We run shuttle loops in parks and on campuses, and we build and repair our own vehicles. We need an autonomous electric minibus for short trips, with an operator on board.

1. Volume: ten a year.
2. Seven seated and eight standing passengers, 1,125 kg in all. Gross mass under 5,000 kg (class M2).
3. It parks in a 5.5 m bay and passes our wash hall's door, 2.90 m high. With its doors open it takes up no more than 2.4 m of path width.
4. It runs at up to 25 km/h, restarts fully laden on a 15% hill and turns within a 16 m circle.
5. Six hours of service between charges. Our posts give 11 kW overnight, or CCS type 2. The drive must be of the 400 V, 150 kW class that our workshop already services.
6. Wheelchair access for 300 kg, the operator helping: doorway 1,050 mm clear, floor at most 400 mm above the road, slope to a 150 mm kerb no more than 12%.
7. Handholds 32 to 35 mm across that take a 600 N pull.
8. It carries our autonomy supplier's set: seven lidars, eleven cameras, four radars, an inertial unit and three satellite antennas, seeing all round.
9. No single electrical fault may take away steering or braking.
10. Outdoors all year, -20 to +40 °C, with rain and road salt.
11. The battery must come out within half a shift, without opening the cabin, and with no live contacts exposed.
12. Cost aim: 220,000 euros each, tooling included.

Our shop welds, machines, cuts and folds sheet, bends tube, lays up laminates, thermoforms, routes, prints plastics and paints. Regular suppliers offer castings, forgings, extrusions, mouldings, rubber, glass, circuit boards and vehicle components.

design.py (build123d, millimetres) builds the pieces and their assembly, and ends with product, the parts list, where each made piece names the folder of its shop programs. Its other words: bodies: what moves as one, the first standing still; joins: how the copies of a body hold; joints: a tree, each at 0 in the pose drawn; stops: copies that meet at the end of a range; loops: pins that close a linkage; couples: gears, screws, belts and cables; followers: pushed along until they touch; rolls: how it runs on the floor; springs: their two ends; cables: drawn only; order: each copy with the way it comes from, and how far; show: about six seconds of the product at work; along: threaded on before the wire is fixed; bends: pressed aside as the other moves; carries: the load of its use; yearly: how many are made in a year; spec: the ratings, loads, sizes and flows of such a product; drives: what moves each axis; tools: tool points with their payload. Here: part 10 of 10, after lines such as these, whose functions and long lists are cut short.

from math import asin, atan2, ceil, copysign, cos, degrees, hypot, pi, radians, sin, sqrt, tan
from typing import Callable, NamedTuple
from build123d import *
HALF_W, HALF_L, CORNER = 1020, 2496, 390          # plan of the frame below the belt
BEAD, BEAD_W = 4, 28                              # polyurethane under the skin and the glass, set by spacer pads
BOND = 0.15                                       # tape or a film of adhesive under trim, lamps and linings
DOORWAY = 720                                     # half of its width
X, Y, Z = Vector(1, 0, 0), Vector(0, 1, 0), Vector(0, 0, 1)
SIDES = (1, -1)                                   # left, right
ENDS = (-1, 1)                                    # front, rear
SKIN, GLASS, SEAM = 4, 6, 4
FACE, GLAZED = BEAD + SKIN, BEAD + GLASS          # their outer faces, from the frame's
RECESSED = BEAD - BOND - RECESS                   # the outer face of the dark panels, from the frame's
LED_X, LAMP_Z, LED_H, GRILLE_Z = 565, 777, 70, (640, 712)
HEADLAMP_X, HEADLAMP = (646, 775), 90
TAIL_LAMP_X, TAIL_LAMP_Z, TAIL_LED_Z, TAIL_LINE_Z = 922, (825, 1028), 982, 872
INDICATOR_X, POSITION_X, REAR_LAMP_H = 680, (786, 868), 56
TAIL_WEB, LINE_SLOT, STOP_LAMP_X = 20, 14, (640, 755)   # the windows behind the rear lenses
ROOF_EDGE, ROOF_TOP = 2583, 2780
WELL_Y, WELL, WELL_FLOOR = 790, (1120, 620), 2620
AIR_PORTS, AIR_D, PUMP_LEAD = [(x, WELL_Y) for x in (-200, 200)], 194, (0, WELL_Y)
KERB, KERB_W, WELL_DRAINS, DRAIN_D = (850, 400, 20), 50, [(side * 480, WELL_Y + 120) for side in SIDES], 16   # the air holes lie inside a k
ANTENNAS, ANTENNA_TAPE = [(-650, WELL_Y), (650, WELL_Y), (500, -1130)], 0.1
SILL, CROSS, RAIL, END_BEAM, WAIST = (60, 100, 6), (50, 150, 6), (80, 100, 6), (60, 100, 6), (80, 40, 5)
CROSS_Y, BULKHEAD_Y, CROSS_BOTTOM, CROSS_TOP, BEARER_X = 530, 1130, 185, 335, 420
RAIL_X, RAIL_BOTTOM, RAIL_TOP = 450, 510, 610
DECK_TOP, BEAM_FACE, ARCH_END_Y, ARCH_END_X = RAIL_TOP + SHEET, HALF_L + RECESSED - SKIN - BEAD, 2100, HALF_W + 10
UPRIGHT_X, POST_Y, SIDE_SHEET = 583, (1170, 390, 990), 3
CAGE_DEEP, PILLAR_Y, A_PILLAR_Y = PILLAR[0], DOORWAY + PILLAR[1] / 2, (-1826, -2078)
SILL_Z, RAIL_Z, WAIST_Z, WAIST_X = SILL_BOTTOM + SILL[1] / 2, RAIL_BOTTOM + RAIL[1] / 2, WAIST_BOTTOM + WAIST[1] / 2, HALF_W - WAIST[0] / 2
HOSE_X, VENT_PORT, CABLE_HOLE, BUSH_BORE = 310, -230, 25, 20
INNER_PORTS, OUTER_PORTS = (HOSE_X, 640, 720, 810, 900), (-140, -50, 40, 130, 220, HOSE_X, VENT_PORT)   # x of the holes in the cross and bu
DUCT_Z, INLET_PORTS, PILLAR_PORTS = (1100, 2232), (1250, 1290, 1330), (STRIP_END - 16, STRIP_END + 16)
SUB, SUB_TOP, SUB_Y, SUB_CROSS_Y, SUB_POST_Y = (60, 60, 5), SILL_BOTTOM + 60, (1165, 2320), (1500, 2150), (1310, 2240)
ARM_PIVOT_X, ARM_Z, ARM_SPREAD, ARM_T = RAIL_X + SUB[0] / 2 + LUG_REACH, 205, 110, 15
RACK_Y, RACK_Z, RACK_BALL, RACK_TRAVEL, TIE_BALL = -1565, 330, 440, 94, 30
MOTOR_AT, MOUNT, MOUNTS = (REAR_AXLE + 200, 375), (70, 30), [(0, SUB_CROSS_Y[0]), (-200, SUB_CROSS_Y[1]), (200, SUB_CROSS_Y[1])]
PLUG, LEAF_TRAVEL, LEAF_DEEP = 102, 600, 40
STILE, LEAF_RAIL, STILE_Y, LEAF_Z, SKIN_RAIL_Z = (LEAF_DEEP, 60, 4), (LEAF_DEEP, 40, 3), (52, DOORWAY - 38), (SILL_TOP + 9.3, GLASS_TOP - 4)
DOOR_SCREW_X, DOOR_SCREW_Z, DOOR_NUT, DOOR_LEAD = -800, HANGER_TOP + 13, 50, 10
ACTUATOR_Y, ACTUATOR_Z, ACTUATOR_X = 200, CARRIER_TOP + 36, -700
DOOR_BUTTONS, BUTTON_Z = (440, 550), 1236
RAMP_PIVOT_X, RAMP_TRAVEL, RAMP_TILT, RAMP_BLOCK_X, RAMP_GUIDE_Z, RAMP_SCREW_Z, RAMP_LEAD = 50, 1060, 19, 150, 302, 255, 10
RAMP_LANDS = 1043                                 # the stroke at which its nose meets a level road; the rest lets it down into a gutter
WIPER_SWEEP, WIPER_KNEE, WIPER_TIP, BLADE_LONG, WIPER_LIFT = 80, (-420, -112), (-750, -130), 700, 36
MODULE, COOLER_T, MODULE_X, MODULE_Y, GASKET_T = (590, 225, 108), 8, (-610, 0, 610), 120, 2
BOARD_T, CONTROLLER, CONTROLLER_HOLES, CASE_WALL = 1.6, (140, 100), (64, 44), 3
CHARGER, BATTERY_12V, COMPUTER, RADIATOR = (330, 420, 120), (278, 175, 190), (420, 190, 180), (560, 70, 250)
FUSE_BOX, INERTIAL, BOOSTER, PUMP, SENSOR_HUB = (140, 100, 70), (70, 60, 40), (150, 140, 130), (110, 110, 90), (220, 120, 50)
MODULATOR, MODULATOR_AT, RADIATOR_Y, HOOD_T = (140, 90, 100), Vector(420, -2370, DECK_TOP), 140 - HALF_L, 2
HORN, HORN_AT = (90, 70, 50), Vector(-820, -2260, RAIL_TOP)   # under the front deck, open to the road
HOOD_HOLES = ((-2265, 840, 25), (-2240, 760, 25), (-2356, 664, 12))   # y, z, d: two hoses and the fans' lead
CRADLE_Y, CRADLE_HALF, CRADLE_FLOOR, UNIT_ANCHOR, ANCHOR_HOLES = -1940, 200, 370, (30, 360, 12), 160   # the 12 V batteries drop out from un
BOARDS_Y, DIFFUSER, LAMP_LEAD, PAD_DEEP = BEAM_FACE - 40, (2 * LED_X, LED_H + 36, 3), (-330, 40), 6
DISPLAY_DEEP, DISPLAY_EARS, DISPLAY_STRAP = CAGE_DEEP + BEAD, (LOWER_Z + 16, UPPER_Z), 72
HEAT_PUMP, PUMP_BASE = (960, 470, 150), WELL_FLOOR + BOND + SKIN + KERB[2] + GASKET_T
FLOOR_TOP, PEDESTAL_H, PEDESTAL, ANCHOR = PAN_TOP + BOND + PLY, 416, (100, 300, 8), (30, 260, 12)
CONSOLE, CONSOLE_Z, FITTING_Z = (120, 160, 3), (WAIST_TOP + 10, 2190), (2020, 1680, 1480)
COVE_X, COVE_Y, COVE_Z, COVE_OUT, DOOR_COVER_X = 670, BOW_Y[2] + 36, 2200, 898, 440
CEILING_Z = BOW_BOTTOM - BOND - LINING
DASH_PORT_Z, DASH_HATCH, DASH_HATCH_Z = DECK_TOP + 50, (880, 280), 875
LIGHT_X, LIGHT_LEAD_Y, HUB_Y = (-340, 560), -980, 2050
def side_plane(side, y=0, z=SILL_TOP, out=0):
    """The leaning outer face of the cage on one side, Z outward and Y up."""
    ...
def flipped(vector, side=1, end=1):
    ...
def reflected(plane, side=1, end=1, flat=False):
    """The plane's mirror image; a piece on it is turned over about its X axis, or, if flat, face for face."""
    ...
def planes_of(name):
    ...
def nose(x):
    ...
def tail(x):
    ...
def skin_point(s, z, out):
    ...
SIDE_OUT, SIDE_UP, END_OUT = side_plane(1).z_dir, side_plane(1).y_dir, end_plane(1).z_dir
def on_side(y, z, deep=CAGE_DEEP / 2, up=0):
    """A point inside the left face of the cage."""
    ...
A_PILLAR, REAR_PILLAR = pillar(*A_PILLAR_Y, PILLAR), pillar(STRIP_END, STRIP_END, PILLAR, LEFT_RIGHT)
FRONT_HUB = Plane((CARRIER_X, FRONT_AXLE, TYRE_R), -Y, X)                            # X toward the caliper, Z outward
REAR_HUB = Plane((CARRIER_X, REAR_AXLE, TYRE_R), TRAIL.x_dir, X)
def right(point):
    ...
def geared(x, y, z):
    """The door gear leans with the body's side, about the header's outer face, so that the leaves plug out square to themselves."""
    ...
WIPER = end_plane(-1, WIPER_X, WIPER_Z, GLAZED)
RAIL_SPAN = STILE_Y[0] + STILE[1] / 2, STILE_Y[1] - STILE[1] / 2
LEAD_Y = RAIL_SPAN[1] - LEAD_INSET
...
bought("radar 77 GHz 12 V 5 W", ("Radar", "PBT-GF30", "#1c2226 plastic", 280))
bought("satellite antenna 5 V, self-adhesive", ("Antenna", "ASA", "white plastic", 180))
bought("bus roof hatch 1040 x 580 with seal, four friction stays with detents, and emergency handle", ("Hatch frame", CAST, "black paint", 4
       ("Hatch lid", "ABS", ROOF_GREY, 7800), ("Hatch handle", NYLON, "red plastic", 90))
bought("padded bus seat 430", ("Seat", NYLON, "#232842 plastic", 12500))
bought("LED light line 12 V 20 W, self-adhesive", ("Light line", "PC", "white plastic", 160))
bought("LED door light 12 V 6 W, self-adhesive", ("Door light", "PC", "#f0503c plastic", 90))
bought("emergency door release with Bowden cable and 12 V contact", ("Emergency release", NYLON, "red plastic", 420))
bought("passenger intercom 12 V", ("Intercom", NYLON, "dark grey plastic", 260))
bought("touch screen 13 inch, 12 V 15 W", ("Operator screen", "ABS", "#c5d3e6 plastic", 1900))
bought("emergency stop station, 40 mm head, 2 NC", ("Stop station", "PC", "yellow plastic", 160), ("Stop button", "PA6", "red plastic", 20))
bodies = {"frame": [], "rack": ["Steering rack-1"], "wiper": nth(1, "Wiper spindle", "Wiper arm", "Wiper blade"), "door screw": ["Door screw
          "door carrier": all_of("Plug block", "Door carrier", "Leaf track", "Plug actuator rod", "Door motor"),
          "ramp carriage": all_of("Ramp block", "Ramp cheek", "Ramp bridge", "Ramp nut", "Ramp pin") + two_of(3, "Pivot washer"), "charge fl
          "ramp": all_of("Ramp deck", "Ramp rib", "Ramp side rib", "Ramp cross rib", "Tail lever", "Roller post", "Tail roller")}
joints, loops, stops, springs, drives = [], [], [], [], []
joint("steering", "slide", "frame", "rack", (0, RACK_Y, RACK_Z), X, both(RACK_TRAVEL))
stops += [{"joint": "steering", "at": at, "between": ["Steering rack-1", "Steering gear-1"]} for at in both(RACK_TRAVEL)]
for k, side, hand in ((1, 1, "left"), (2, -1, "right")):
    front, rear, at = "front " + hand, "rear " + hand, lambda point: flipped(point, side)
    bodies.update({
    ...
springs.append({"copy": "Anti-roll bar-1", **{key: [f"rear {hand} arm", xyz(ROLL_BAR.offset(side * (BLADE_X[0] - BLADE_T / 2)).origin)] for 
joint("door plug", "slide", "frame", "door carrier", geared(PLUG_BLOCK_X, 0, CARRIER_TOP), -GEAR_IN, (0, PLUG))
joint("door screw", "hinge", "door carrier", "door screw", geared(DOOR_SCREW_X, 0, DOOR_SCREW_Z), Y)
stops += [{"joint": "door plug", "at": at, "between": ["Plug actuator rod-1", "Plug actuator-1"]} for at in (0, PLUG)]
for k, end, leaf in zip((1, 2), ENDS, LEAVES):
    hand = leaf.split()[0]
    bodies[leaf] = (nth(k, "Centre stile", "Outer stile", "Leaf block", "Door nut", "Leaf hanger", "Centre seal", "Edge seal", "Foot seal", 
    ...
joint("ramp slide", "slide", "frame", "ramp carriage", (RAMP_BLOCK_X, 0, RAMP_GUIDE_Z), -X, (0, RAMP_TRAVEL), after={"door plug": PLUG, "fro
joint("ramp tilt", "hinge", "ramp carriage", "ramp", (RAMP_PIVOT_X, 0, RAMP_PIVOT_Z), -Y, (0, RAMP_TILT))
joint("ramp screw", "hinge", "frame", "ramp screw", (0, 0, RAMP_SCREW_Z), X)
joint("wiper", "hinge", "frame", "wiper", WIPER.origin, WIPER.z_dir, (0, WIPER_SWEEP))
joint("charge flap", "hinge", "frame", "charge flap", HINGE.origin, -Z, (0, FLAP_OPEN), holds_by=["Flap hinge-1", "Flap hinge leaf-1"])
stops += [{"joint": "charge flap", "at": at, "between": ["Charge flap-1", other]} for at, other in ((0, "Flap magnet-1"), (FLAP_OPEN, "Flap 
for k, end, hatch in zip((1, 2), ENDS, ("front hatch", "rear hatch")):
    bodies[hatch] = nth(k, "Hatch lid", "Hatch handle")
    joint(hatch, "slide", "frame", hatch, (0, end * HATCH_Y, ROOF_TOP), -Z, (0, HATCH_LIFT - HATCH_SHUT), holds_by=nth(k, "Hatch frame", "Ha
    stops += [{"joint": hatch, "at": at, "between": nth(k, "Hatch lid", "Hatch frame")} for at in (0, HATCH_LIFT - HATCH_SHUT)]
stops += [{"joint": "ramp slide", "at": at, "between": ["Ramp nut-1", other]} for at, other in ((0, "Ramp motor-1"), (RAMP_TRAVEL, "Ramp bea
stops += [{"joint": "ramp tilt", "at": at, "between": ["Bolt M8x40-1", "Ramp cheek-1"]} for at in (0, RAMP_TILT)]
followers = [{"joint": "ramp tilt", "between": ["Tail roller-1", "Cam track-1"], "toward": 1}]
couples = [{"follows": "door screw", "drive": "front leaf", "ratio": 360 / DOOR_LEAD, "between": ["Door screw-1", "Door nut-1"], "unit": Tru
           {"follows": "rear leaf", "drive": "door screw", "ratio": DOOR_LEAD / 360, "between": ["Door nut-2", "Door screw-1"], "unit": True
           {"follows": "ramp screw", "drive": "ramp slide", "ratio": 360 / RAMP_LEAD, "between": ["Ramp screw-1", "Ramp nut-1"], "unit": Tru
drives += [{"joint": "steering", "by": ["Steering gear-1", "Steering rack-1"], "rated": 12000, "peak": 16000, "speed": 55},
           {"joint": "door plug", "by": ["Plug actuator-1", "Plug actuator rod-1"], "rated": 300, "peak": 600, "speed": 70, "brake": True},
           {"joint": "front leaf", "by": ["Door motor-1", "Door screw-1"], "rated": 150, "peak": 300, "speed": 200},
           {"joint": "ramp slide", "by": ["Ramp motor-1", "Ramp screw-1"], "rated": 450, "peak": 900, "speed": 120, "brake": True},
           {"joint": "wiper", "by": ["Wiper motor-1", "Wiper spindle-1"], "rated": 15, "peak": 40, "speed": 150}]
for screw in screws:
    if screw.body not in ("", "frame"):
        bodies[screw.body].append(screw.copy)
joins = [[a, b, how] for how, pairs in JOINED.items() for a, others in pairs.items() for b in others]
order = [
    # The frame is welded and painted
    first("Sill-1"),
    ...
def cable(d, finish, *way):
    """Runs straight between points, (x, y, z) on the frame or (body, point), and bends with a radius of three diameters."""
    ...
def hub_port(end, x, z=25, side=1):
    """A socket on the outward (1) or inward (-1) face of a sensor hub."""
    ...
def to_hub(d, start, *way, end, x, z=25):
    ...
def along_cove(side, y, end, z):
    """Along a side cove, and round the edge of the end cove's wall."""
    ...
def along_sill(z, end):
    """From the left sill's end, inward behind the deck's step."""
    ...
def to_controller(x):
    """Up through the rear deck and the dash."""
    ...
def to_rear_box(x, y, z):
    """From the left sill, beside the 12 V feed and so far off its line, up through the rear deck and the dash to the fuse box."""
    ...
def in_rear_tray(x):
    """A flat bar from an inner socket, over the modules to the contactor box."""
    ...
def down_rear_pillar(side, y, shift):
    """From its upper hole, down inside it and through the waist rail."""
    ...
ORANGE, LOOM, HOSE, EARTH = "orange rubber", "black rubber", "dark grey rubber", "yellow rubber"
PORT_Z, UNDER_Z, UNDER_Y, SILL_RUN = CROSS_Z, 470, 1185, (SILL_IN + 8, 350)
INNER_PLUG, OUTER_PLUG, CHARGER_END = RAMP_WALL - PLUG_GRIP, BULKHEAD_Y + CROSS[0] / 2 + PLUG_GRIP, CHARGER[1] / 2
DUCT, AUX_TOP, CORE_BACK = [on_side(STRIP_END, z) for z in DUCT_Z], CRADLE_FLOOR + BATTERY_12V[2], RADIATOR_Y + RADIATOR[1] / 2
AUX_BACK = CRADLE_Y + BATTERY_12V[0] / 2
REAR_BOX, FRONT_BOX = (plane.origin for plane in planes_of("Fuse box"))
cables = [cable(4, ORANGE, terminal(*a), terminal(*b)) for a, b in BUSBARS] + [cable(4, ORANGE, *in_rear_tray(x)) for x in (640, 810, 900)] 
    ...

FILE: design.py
    cable(16, HOSE, (-565, -2262, 685), (-500, -2262, 685), (-420, *HOOD_HOLES[1][:2]), (-225, *HOOD_HOLES[1][:2]), (-240, -2240, 480), (-270, -2120, 400), (-270, -1400, 400),
          (HOSE_X, -1360, 300), (HOSE_X, -1260, PORT_Z), (HOSE_X, -OUTER_PLUG, PORT_Z)),
    cable(16, HOSE, *((HOSE_X, end * y, z) for end in ENDS for y, z in [(INNER_PLUG, PORT_Z), (400, PORT_Z), (250, 205)][::-end])),
    cable(16, HOSE, (HOSE_X, OUTER_PLUG, PORT_Z), (HOSE_X, 1260, PORT_Z), (290, 1420, 420), (280, 1680, 540), (280, 1800, 540), (170, 1800, 540)),
    cable(16, HOSE, (170, 1950, 540), (375, 1950, 540), (375, 1400, 540), (375, UNDER_Y, 440), (SILL_RUN[0], UNDER_Y, 440), (SILL_RUN[0], -UNDER_Y, 440), (270, -UNDER_Y, 440), (270, -2130, 440),
          (240, -2240, 490), (240, -2240, 840), (240, CORE_BACK, 840)),
    *(cable(DRAIN_D, HOSE, (x, y, WELL_FLOOR + SKIN), (x, y, 2565), (side * 760, y + 20, 2555), (side * 800, 1060, 2460), (side * 830, 1480, 2290), flipped(DUCT[1] - Y * 130, side),
            flipped(DUCT[1] - Y * 40, side), *down_rear_pillar(side, PILLAR_PORTS[1], 4)) for side, (x, y) in zip(SIDES, WELL_DRAINS)),
    cable(12, ORANGE, (640, INNER_PLUG, PORT_Z), (640, CHARGER_END, PORT_Z)),
    *(cable(8, LOOM, (720, end * INNER_PLUG, PORT_Z), (720, end * CHARGER_END, PORT_Z)) for end in ENDS),
    cable(4, LOOM, *in_rear_tray(720)),
    cable(4, LOOM, SLOTS[10].origin + Vector(-200, 0, 50), SLOTS[10].origin + Vector(-200, 0, 70), (305, 760, PORT_Z), (305, 860, PORT_Z), (MODULE[0] / 2, 880, PORT_Z)),
    cable(8, LOOM, (BEARER_X - 100, -31, RAMP_SCREW_Z), (BEARER_X - 100, -90, PORT_Z), (480, -90, PORT_Z), (480, 440, 305), (SILL_RUN[0], 440, 305), (SILL_RUN[0], 560, 350), (SILL_RUN[0] - 14, 700, 440),
          *to_rear_box(-13, 0, 0)),
    cable(10, ORANGE, (855, 100, 300), (SILL_RUN[0], 160, 300), (SILL_RUN[0], 260, SILL_RUN[1] + 20), (SILL_RUN[0], 1240, SILL_RUN[1] + 20), (SILL_RUN[0], 1240, 800), (SILL_RUN[0], 1400, 880),
          (WAIST_X, 1600, 860), *down_rear_pillar(1, PILLAR_PORTS[0], -8)[::-1], DUCT[1] + Y * 40, DUCT[1] + Y * 90, (860, 1850, 2260), (850, 1560, 2420), (800, 1500, 2600), (760, 1240, 2600),
          (0, 1240, 2600), (0, 1100, 2595), (*PUMP_LEAD, 2560), (*PUMP_LEAD, PUMP_BASE)),
    cable(14, LOOM, (855, 0, 300), (SILL_RUN[0], 60, 300), (SILL_RUN[0], 200, SILL_RUN[1]), *along_sill(UNDER_Z, 1), (-330, UNDER_Y, UNDER_Z), (-330, 2260, UNDER_Z), (-330, 2260, DASH_PORT_Z),
          (-330, 2060, DASH_PORT_Z), REAR_BOX + Vector(-FUSE_BOX[0] / 2, 0, 50)),
    cable(14, LOOM, (855, -100, 300), (SILL_RUN[0], -160, 300), (SILL_RUN[0], -260, SILL_RUN[1]), *along_sill(UNDER_Z, -1), (95, -UNDER_Y, UNDER_Z), (95, -1650, AUX_TOP - 25),
          (95, CRADLE_Y + BATTERY_12V[0] / 2, AUX_TOP - 25)),
    cable(14, LOOM, *((x, CRADLE_Y - BATTERY_12V[0] / 2 - y, AUX_TOP - 50) for x, y in ((60, 0), (60, 100), (-60, 100), (-60, 0)))),
    cable(10, LOOM, (40, AUX_BACK, AUX_TOP - 50), (40, RACK_Y - 85, AUX_TOP - 50), (160, RACK_Y - 85, 460), (160, RACK_Y - 85, RACK_Z + 45)),
    cable(10, LOOM, (95, CRADLE_Y - BATTERY_12V[0] / 2, AUX_TOP - 25), (95, -2170, AUX_TOP - 25), (346, -2170, AUX_TOP - 25), (346, -2260, AUX_TOP - 25), (346, -2260, 750),
          (MODULATOR_AT.X, -2260, 750), (MODULATOR_AT.X, MODULATOR_AT.Y + 35, 750)),
    *(cable(14, EARTH, (side * 150, AUX_BACK, AUX_TOP - 25), (side * 150, AUX_BACK + 100, AUX_TOP - 25), (side * (RAIL_X - RAIL[0] / 2), AUX_BACK + 100, RAIL_Z)) for side in SIDES),
    cable(14, EARTH, (CHARGER_X - CHARGER[0] / 2, -160, PORT_Z), (BEARER_X + CROSS[0] / 2, -160, PORT_Z)),
    cable(10, EARTH, (190, RACK_Y - 105, RACK_Z), (330, RACK_Y - 105, RACK_Z), (330, RACK_Y - 105, ARM_Z), (RAIL_X - SUB[0] / 2, RACK_Y - 105, ARM_Z)),
    cable(10, EARTH, (COMPUTER[0] / 2, 2370, 700), (285, 2370, 700), (285, 2370, DECK_TOP)),
    cable(14, LOOM, (-95, CRADLE_Y - BATTERY_12V[0] / 2, AUX_TOP - 25), (-95, -2170, AUX_TOP - 25), (-330, -2170, 520), (-330, -2260, 520), (-330, -2260, 760), (-400, -2350, 760),
          FRONT_BOX + Vector(20, 0, FUSE_BOX[2])),
    cable(10, LOOM, FRONT_BOX + Vector(30, FUSE_BOX[1] / 2, 45), (-342, -2250, 660), (-342, -2250, 440), (-300, RACK_Y - 125, 430), (160, RACK_Y - 125, 430), (160, RACK_Y - 125, RACK_Z + 45)),
    cable(8, LOOM, FRONT_BOX + Vector(55, FUSE_BOX[1] / 2, 30), (-320, -2248, 650), (-320, -2248, 500), (-320, -UNDER_Y, 495), (300, -UNDER_Y, 415), *along_sill(415, -1)[::-1], *along_sill(415, 1),
          (340, UNDER_Y, 415), (340, 1400, 520), *to_controller(10)),
    cable(5, LOOM, FRONT_BOX + Vector(55, FUSE_BOX[1] / 2, 16), (-314, -2264, 645), (-314, -2264, 485), (-314, -UNDER_Y, 485), (300, -UNDER_Y, 405), *along_sill(405, -1)[::-1],
          (SILL_RUN[0] - 12, -1000, 400), *to_rear_box(-6, -13, -13)),
    cable(5, LOOM, (OUTER_PORTS[0] - 6, OUTER_PLUG, PORT_Z), (OUTER_PORTS[0] - 6, 1300, PORT_Z), (OUTER_PORTS[0] - 6, 1320, 578), (330, 1340, 578), (330, 2247, 578), (330, 2247, DASH_PORT_Z - 13),
          (330, 2150, DASH_PORT_Z - 13), (310, 1965, 638), *(CASE.origin + Vector(10, y, z) for y, z in ((-95, 24), (-70, 24), (-46, 18)))),
    cable(4, LOOM, HORN_AT + Vector(HORN[0] / 2, 0, -30), (-560, -2340, 470), (-400, -2340, 470), (-347, -2266, 470), (-347, -2266, 640), FRONT_BOX + Vector(25, FUSE_BOX[1] / 2, 20)),
    cable(6, LOOM, (OUTER_PORTS[0], OUTER_PLUG, PORT_Z), (OUTER_PORTS[0], 1300, PORT_Z), (OUTER_PORTS[0], 1320, 570), (320, 1340, 570), (320, 2150, 570), *to_controller(-10)),
    cable(8, LOOM, (COMPUTER[0] / 2, 2330, 660), (330, 2300, DASH_PORT_Z + 10), *to_controller(0)[2:]),
    cable(6, LOOM, REAR_BOX + Vector(FUSE_BOX[0] / 2, 0, 40), (40, 2060, 654), (60, 1950, 640), (180, 1950, 640), CASE.origin + Vector(-10, -70, 24), CASE.origin + Vector(-10, -46, 18)),
    cable(5, LOOM, (-170, 1930, 640), REAR_BOX + Vector(0, -FUSE_BOX[1] / 2, 26)),
    cable(10, LOOM, REAR_BOX + Vector(-30, FUSE_BOX[1] / 2, 50), (-200, 2150, 670), (-320, 2160, 674), (-320, 2330, 674), (-COMPUTER[0] / 2, 2330, 700)),
    cable(8, LOOM, (-COMPUTER[0] / 2, 2260, 740), (-318, 2270, 740), (-318, 2270, 530), (-100, 2200, 530), (-100, MOTOR_AT[0] + 90, 530)),
    cable(8, LOOM, FRONT_BOX + Vector(-20, 0, FUSE_BOX[2]), (-440, -2330, 900), (480, -2330, 900), (570, -2300, 860), (570, -2300, DECK_TOP + BOOSTER[2])),
    cable(8, LOOM, FRONT_BOX + Vector(-40, 20, FUSE_BOX[2]), (-460, -2318, 890), (420, -2318, 890), (420, MODULATOR_AT.Y, 850), MODULATOR_AT + Z * (MODULATOR[2] + 60)),
    *(cable(5, HOSE, (x, -2311, DECK_TOP + 90), (x, y, DECK_TOP + 90), (MODULATOR_AT.X + MODULATOR[0] / 2, y, DECK_TOP + 90)) for x, y in ((510, -2345), (530, -2375))),
    cable(5, LOOM, FRONT_BOX + Vector(FUSE_BOX[0] / 2, -6, 50), (-RADIATOR[0] / 2, *HOOD_HOLES[2][:2])),
    cable(5, LOOM, FRONT_BOX + Vector(-FUSE_BOX[0] / 2, 20, 50), (-540, -2290, DECK_TOP + 50), (-565, -2276, DECK_TOP + 50)),
    cable(10, LOOM, (0, 2380, DECK_TOP + COMPUTER[2]), (0, 2380, 1000), (-880, 2290, 1000), (-880, 2180, DUCT_Z[0]), *(right(spot) - X * 4.5 for spot in (DUCT[0] + Y * 120, *DUCT, DUCT[1] + Y * 130)),
          (-700, 1900, DUCT_Z[1]), hub_port(1, -80, 30, -1) - Y * 90, hub_port(1, -80, 30, -1)),
    cable(12, LOOM, hub_port(1, 80, 30, -1), (80, 1920, 2232), (700, 1930, 2400), *along_cove(1, 0, 1, 2400)[3::-1], *along_cove(1, 0, -1, 2400)[1:4], (700, -1930, 2400), (80, -1920, 2232),
          hub_port(-1, 80, 30, -1)),
    cable(5, LOOM, STOP.from_local_coords((-34, 0, 30)), STOP.from_local_coords((-100, 0, 10)), pillar_at(A_PILLAR, 1300) - X * 4, (925, -2150, 1100), (870, -2260, 980), (600, -2310, 980), (-370, -2360, 910),
          FRONT_BOX + Vector(10, -20, FUSE_BOX[2])),
    cable(6, LOOM, SCREEN_FOOT + X * 80, (870, -2270, 1330), (870, -2270, 1000), (600, -2310, 1000), (-380, -2370, 920), FRONT_BOX + Vector(0, -30, FUSE_BOX[2])),
    cable(6, LOOM, ("door carrier", geared(DOOR_SCREW_X + 190, 0, DOOR_SCREW_Z - 14)), ("door carrier", geared(-560, 0, DOOR_SCREW_Z)), (-480, -100, 2300), (-520, -200, 2440), *along_cove(-1, -500, -1, 2440),
          hub_port(-1, -100) - Y * 70, hub_port(-1, -100)),
    cable(5, LOOM, geared(ACTUATOR_X + 190, ACTUATOR_Y, ACTUATOR_Z + 30), (-510, ACTUATOR_Y, 2460), *along_cove(-1, 500, 1, 2460), hub_port(1, -100) + Y * 70, hub_port(1, -100)),
    to_hub(6, WIPER.from_local_coords((-170, -48, -90)), WIPER.from_local_coords((-260, -48, -90)), end=-1, x=85),
]
for k, end in enumerate(ENDS):
    cables.append(cable(4, LOOM, (LEAVES[k], (-940, end * RAIL_SPAN[0], 2180)), (LEAVES[k], (-940, end * 120, 2180)), (LEAVES[k], (-860, end * 130, 2200)),
                        ("door carrier", (-740, end * 330, 2205)), ("door carrier", geared(DOOR_SCREW_X + 100, end * 26, DOOR_SCREW_Z - 14))))
    first, second = (side_plane(-1, end * y, BUTTON_Z, GLAZED + BOND).origin for y in DOOR_BUTTONS)
    behind, top = right(SIDE_OUT) * -(GLASS + LEAF_DEEP / 2), LEAF_Z[1] - LEAF_RAIL[1] - 4
    on_leaf = [second + Y * end * 2, second + Y * end * 2 + behind, *(right(on_side(end * y, z, LEAF_DEEP / 2)) for y, z in ((LEAD_Y, BUTTON_Z), (LEAD_Y, top), (140, top))), (-940, end * 130, 2186), (-860, end * 136, 2204)]
    cables += [cable(3, LOOM, *((LEAVES[k], spot) for spot in (first, first + behind, second - Y * end * 2 + behind, second - Y * end * 2))),
               cable(3, LOOM, *((LEAVES[k], spot) for spot in on_leaf), ("door carrier", (-740, end * 336, 2201)), ("door carrier", geared(DOOR_SCREW_X + 110, end * 26, DOOR_SCREW_Z - 14)))]
    release, intercom, button = (console_face(end, z).origin + Y * end * 32 for z in FITTING_Z)
    inside, lamp, rise = right(SIDE_OUT) * 60, right(on_side(end * (DOORWAY + 2), 2110, CAGE_DEEP + 30)), [(-899, end * 834, 2175), (-908, end * 834, 2215), (-860, end * 820, 2250)]
    cables += [cable(5, HOSE, release, release + inside, *rise, (-760, end * 700, 2420), (-490, end * 520, 2420), (-490, ACTUATOR_Y + end * 12, 2420), geared(-490, ACTUATOR_Y + end * 12, ACTUATOR_Z + 30)),
               to_hub(5, intercom, intercom + inside, *(Vector(spot) + Y * end * 12 for spot in rise), *along_cove(-1, end * 950, end, 2330), end=end, x=-85, z=40),
               *(cable(3, LOOM, start, start + way, intercom + inside / 2, intercom) for start, way in ((button, inside), (lamp, Y * end * 40), (release, inside / 2)))]
    for hand, side in zip(("left", "right"), SIDES):
        caliper = reflected((FRONT_HUB, REAR_HUB)[k], side).from_local_coords((160, 0, -44))
        body, x = f"front {hand} knuckle" if end < 0 else f"rear {hand} arm", 320 + 10 * side
        port = MODULATOR_AT + Vector(10 * side - 30, MODULATOR[1] / 2, 70 + 10 * end)
        run = [(side * 380, -2140, 490)] if end < 0 else [(x + 30, -2200, 490), (x + 30, -UNDER_Y - 16, 490), (800, -UNDER_Y - 16 + 6 * side, 490 + 6 * side), (SILL_RUN[0], -UNDER_Y - 16, 400 + 10 * side),
                                                                 (SILL_RUN[0], UNDER_Y + 20, 400 + 10 * side), (800, UNDER_Y + 20, 490), (x + 30, UNDER_Y + 30, 490), (x + 30, 2100, 490)]
        cables.append(cable(6, HOSE, port, port + Y * 30, (x + 6, -2260 + 10 * end, port.Z), (x + 6, -2260 + 10 * end, 490), *run,
                            (side * 520, end * 2090, 485), (body, caliper - side * X * 110), (body, caliper)))

ROOF_UNITS = [(name, k, deep) for name, deep in (("Camera", 0), ("Dome lidar", 0), ("Corner lidar", 0), ("Rear lidar", 0), ("Small display", DISPLAY_DEEP), ("Large display", DISPLAY_DEEP),
                                                 ("Side display", DISPLAY_DEEP)) for k in range(len(places[name]))]
for n, (name, k, deep) in enumerate(ROOF_UNITS):
    start, out = planes_of(name)[k].offset(-deep).origin, planes_of(name)[k].z_dir
    end, side = copysign(1, start.Y), copysign(1, start.X)
    way = along_cove(side, start.Y + end * 60, end, 2350 + 6 * n)[abs(start.Y) > 1600:] if abs(start.Y) < COVE_Y else []
    cables.append(to_hub(5, start, start - out * 55, *way, end=end, x=6 * n - 66, z=12 + 26 * (n % 2)))
for n, (x, y) in enumerate(ANTENNAS):
    end, side = copysign(1, y), copysign(1, x)
    cables.append(to_hub(4, (x, y, ROOF_TOP), (x, y, 2680), (side * 780, y + end * 150, 2600), *along_cove(side, y + end * 250, end, 2500 + 6 * n), end=end, x=side * 92, z=42 - 8 * n))
LOW_UNITS = [(plane.origin + Z * 36, Y * 25) for plane in planes_of("Headlamp")] + [(plane.offset(-24).origin, plane.z_dir * -70) for plane in planes_of("Repeater")]
LOW_UNITS += [(flipped(skin_point(nose(HEADLAMP_X[1] + 88), LAMP_Z, RECESSED - SKIN - PAD_DEEP), side), Y * 40) for side in SIDES]
for n, (start, back) in enumerate(LOW_UNITS):
    cables.append(cable(4, LOOM, start, start + back, start + back + Z * 50, (start.X * 0.7, -2380 + 6 * n, 880 + 5 * n), (-450 + 6 * n, -2380 + 6 * n, 880 + 5 * n),
                        FRONT_BOX + Vector(6 * n - 50, 6 * n - 35, FUSE_BOX[2])))
for k, plane in enumerate(planes_of("Radar")):
    end = copysign(1, plane.origin.Y)
    x, home = -330 + 5 * k - 8, FRONT_BOX + Vector(5 * k, FUSE_BOX[1] / 2, 20) if end < 0 else Vector(-COMPUTER[0] / 2, 2290, 640)
    cables.append(cable(4, LOOM, plane.origin + Z * 22, plane.origin + Vector(0, -end * 90, 22), (x, end * 2274, 450), (x, end * 2274, 640), home))
for plane, name, home in ((FRONT_BOARDS, "White LED board", FRONT_BOX + Vector(50, -35, FUSE_BOX[2])), (REAR_BOARDS, "Red LED board", Vector(-100, 2380, DECK_TOP + COMPUTER[2]))):
    hole = planes_of("Board plate")[0].origin + Z * 54 if name == "Red LED board" else FRONT_BOARDS.from_local_coords(LAMP_LEAD)
    for k, board in enumerate(planes_of(name)):
        cables.append(cable(2.5, LOOM, board.from_local_coords((0, 0, BOARD_T + 3)), board.from_local_coords((0, 0, 20)), hole + plane.z_dir * 20 + X * (2 * k - 3), hole - plane.z_dir * 20 + X * (2 * k - 3),
                            hole - plane.z_dir * 40 + Z * 60, home + Vector(3 * k, 0, 200), home + X * 3 * k))
for x in LIGHT_X:
    side, y = copysign(1, x), LIGHT_LEAD_Y
    cables.append(to_hub(4, (x, y, CEILING_Z), (x, y, 2600), (side * 780, y - 60, 2600), (side * 780, -1240, 2600), *along_cove(side, -1400, -1, 2490), end=-1, x=side * 76, z=44))
for side in SIDES:
    x = side * INDICATOR_X
    cables.append(cable(4, LOOM, skin_point(tail(x), TAIL_LINE_Z, FACE), (x, 2400, TAIL_LINE_Z), (side * 160, 2360, TAIL_LINE_Z), (side * 160, 2360, DECK_TOP + COMPUTER[2])))
    x = side * sum(STOP_LAMP_X) / 2
    cables.append(cable(4, LOOM, skin_point(tail(x), TAIL_LED_Z, BEAD - PAD_DEEP), (x, 2400, TAIL_LED_Z), (side * 140, 2360, TAIL_LED_Z - 60), (side * 140, 2360, DECK_TOP + COMPUTER[2])))
strip, lamp = Vector(60 - UPRIGHT_X, HALF_L - 40, TAIL_LINE_Z), planes_of("Reversing lamp")[0].origin
cables += [cable(3, LOOM, strip + Vector(0, 3, LINE_SLOT / 2), strip + Vector(0, 8, 16), strip + Vector(0, -60, 16), (-120, 2370, TAIL_LINE_Z + 16), (-120, 2370, DECK_TOP + COMPUTER[2])),
           cable(4, LOOM, lamp, lamp - Y * 80, (-316, 2254, 450), (-316, 2254, 630), (-COMPUTER[0] / 2, 2270, 650))]
product = {
    "name": "Driverless electric minibus", "yearly": 10,
    "pieces": pieces, "bodies": bodies, "joins": joins, "joints": joints, "loops": loops, "stops": stops, "couples": couples, "followers": followers, "springs": springs, "drives": drives,
    "rolls": {"along": [0, -1, 0], "wheels": [[corner + " wheel", f"Tyre-{k + 1}"] for k, corner in enumerate(CORNERS)]},
    "tools": [{"on": "Floor pan-1", "at": [0, 0, FLOOR_TOP], "payload_kg": 1125}],  # 15 people
    "bends": [nth(k, "Hatch seal", "Hatch lid") for k in (1, 2)], "cables": cables, "order": order,
    "show": [{"move": {"roll": 1500, "wiper": WIPER_SWEEP}, "seconds": 1.2}, {"move": {"steering": RACK_TRAVEL, "wiper": 0, "front left suspension": 2, "front right suspension": 2}, "seconds": 0.8},
             {"move": {"steering": 0, "front left suspension": 0, "front right suspension": 0}, "seconds": 0.6},
             {"move": {"door plug": PLUG}, "seconds": 0.5}, {"move": {"door plug": PLUG, "front leaf": LEAF_TRAVEL}, "seconds": 1.1},
             {"move": {"door plug": PLUG, "front leaf": LEAF_TRAVEL, "ramp slide": RAMP_LANDS}, "seconds": 1.8}],
    "carries": [{"on": [seat], "newtons": 1000} for seat in all_of("Seat")[::3]] + [{"on": ["Front floor-1", "Middle floor-1", "Rear floor-1"], "newtons": 6000}],
    "spec": {"size": [2100, 5000, 2850], "grams": 3500000, "volts": 400, "watts": 150000},
}
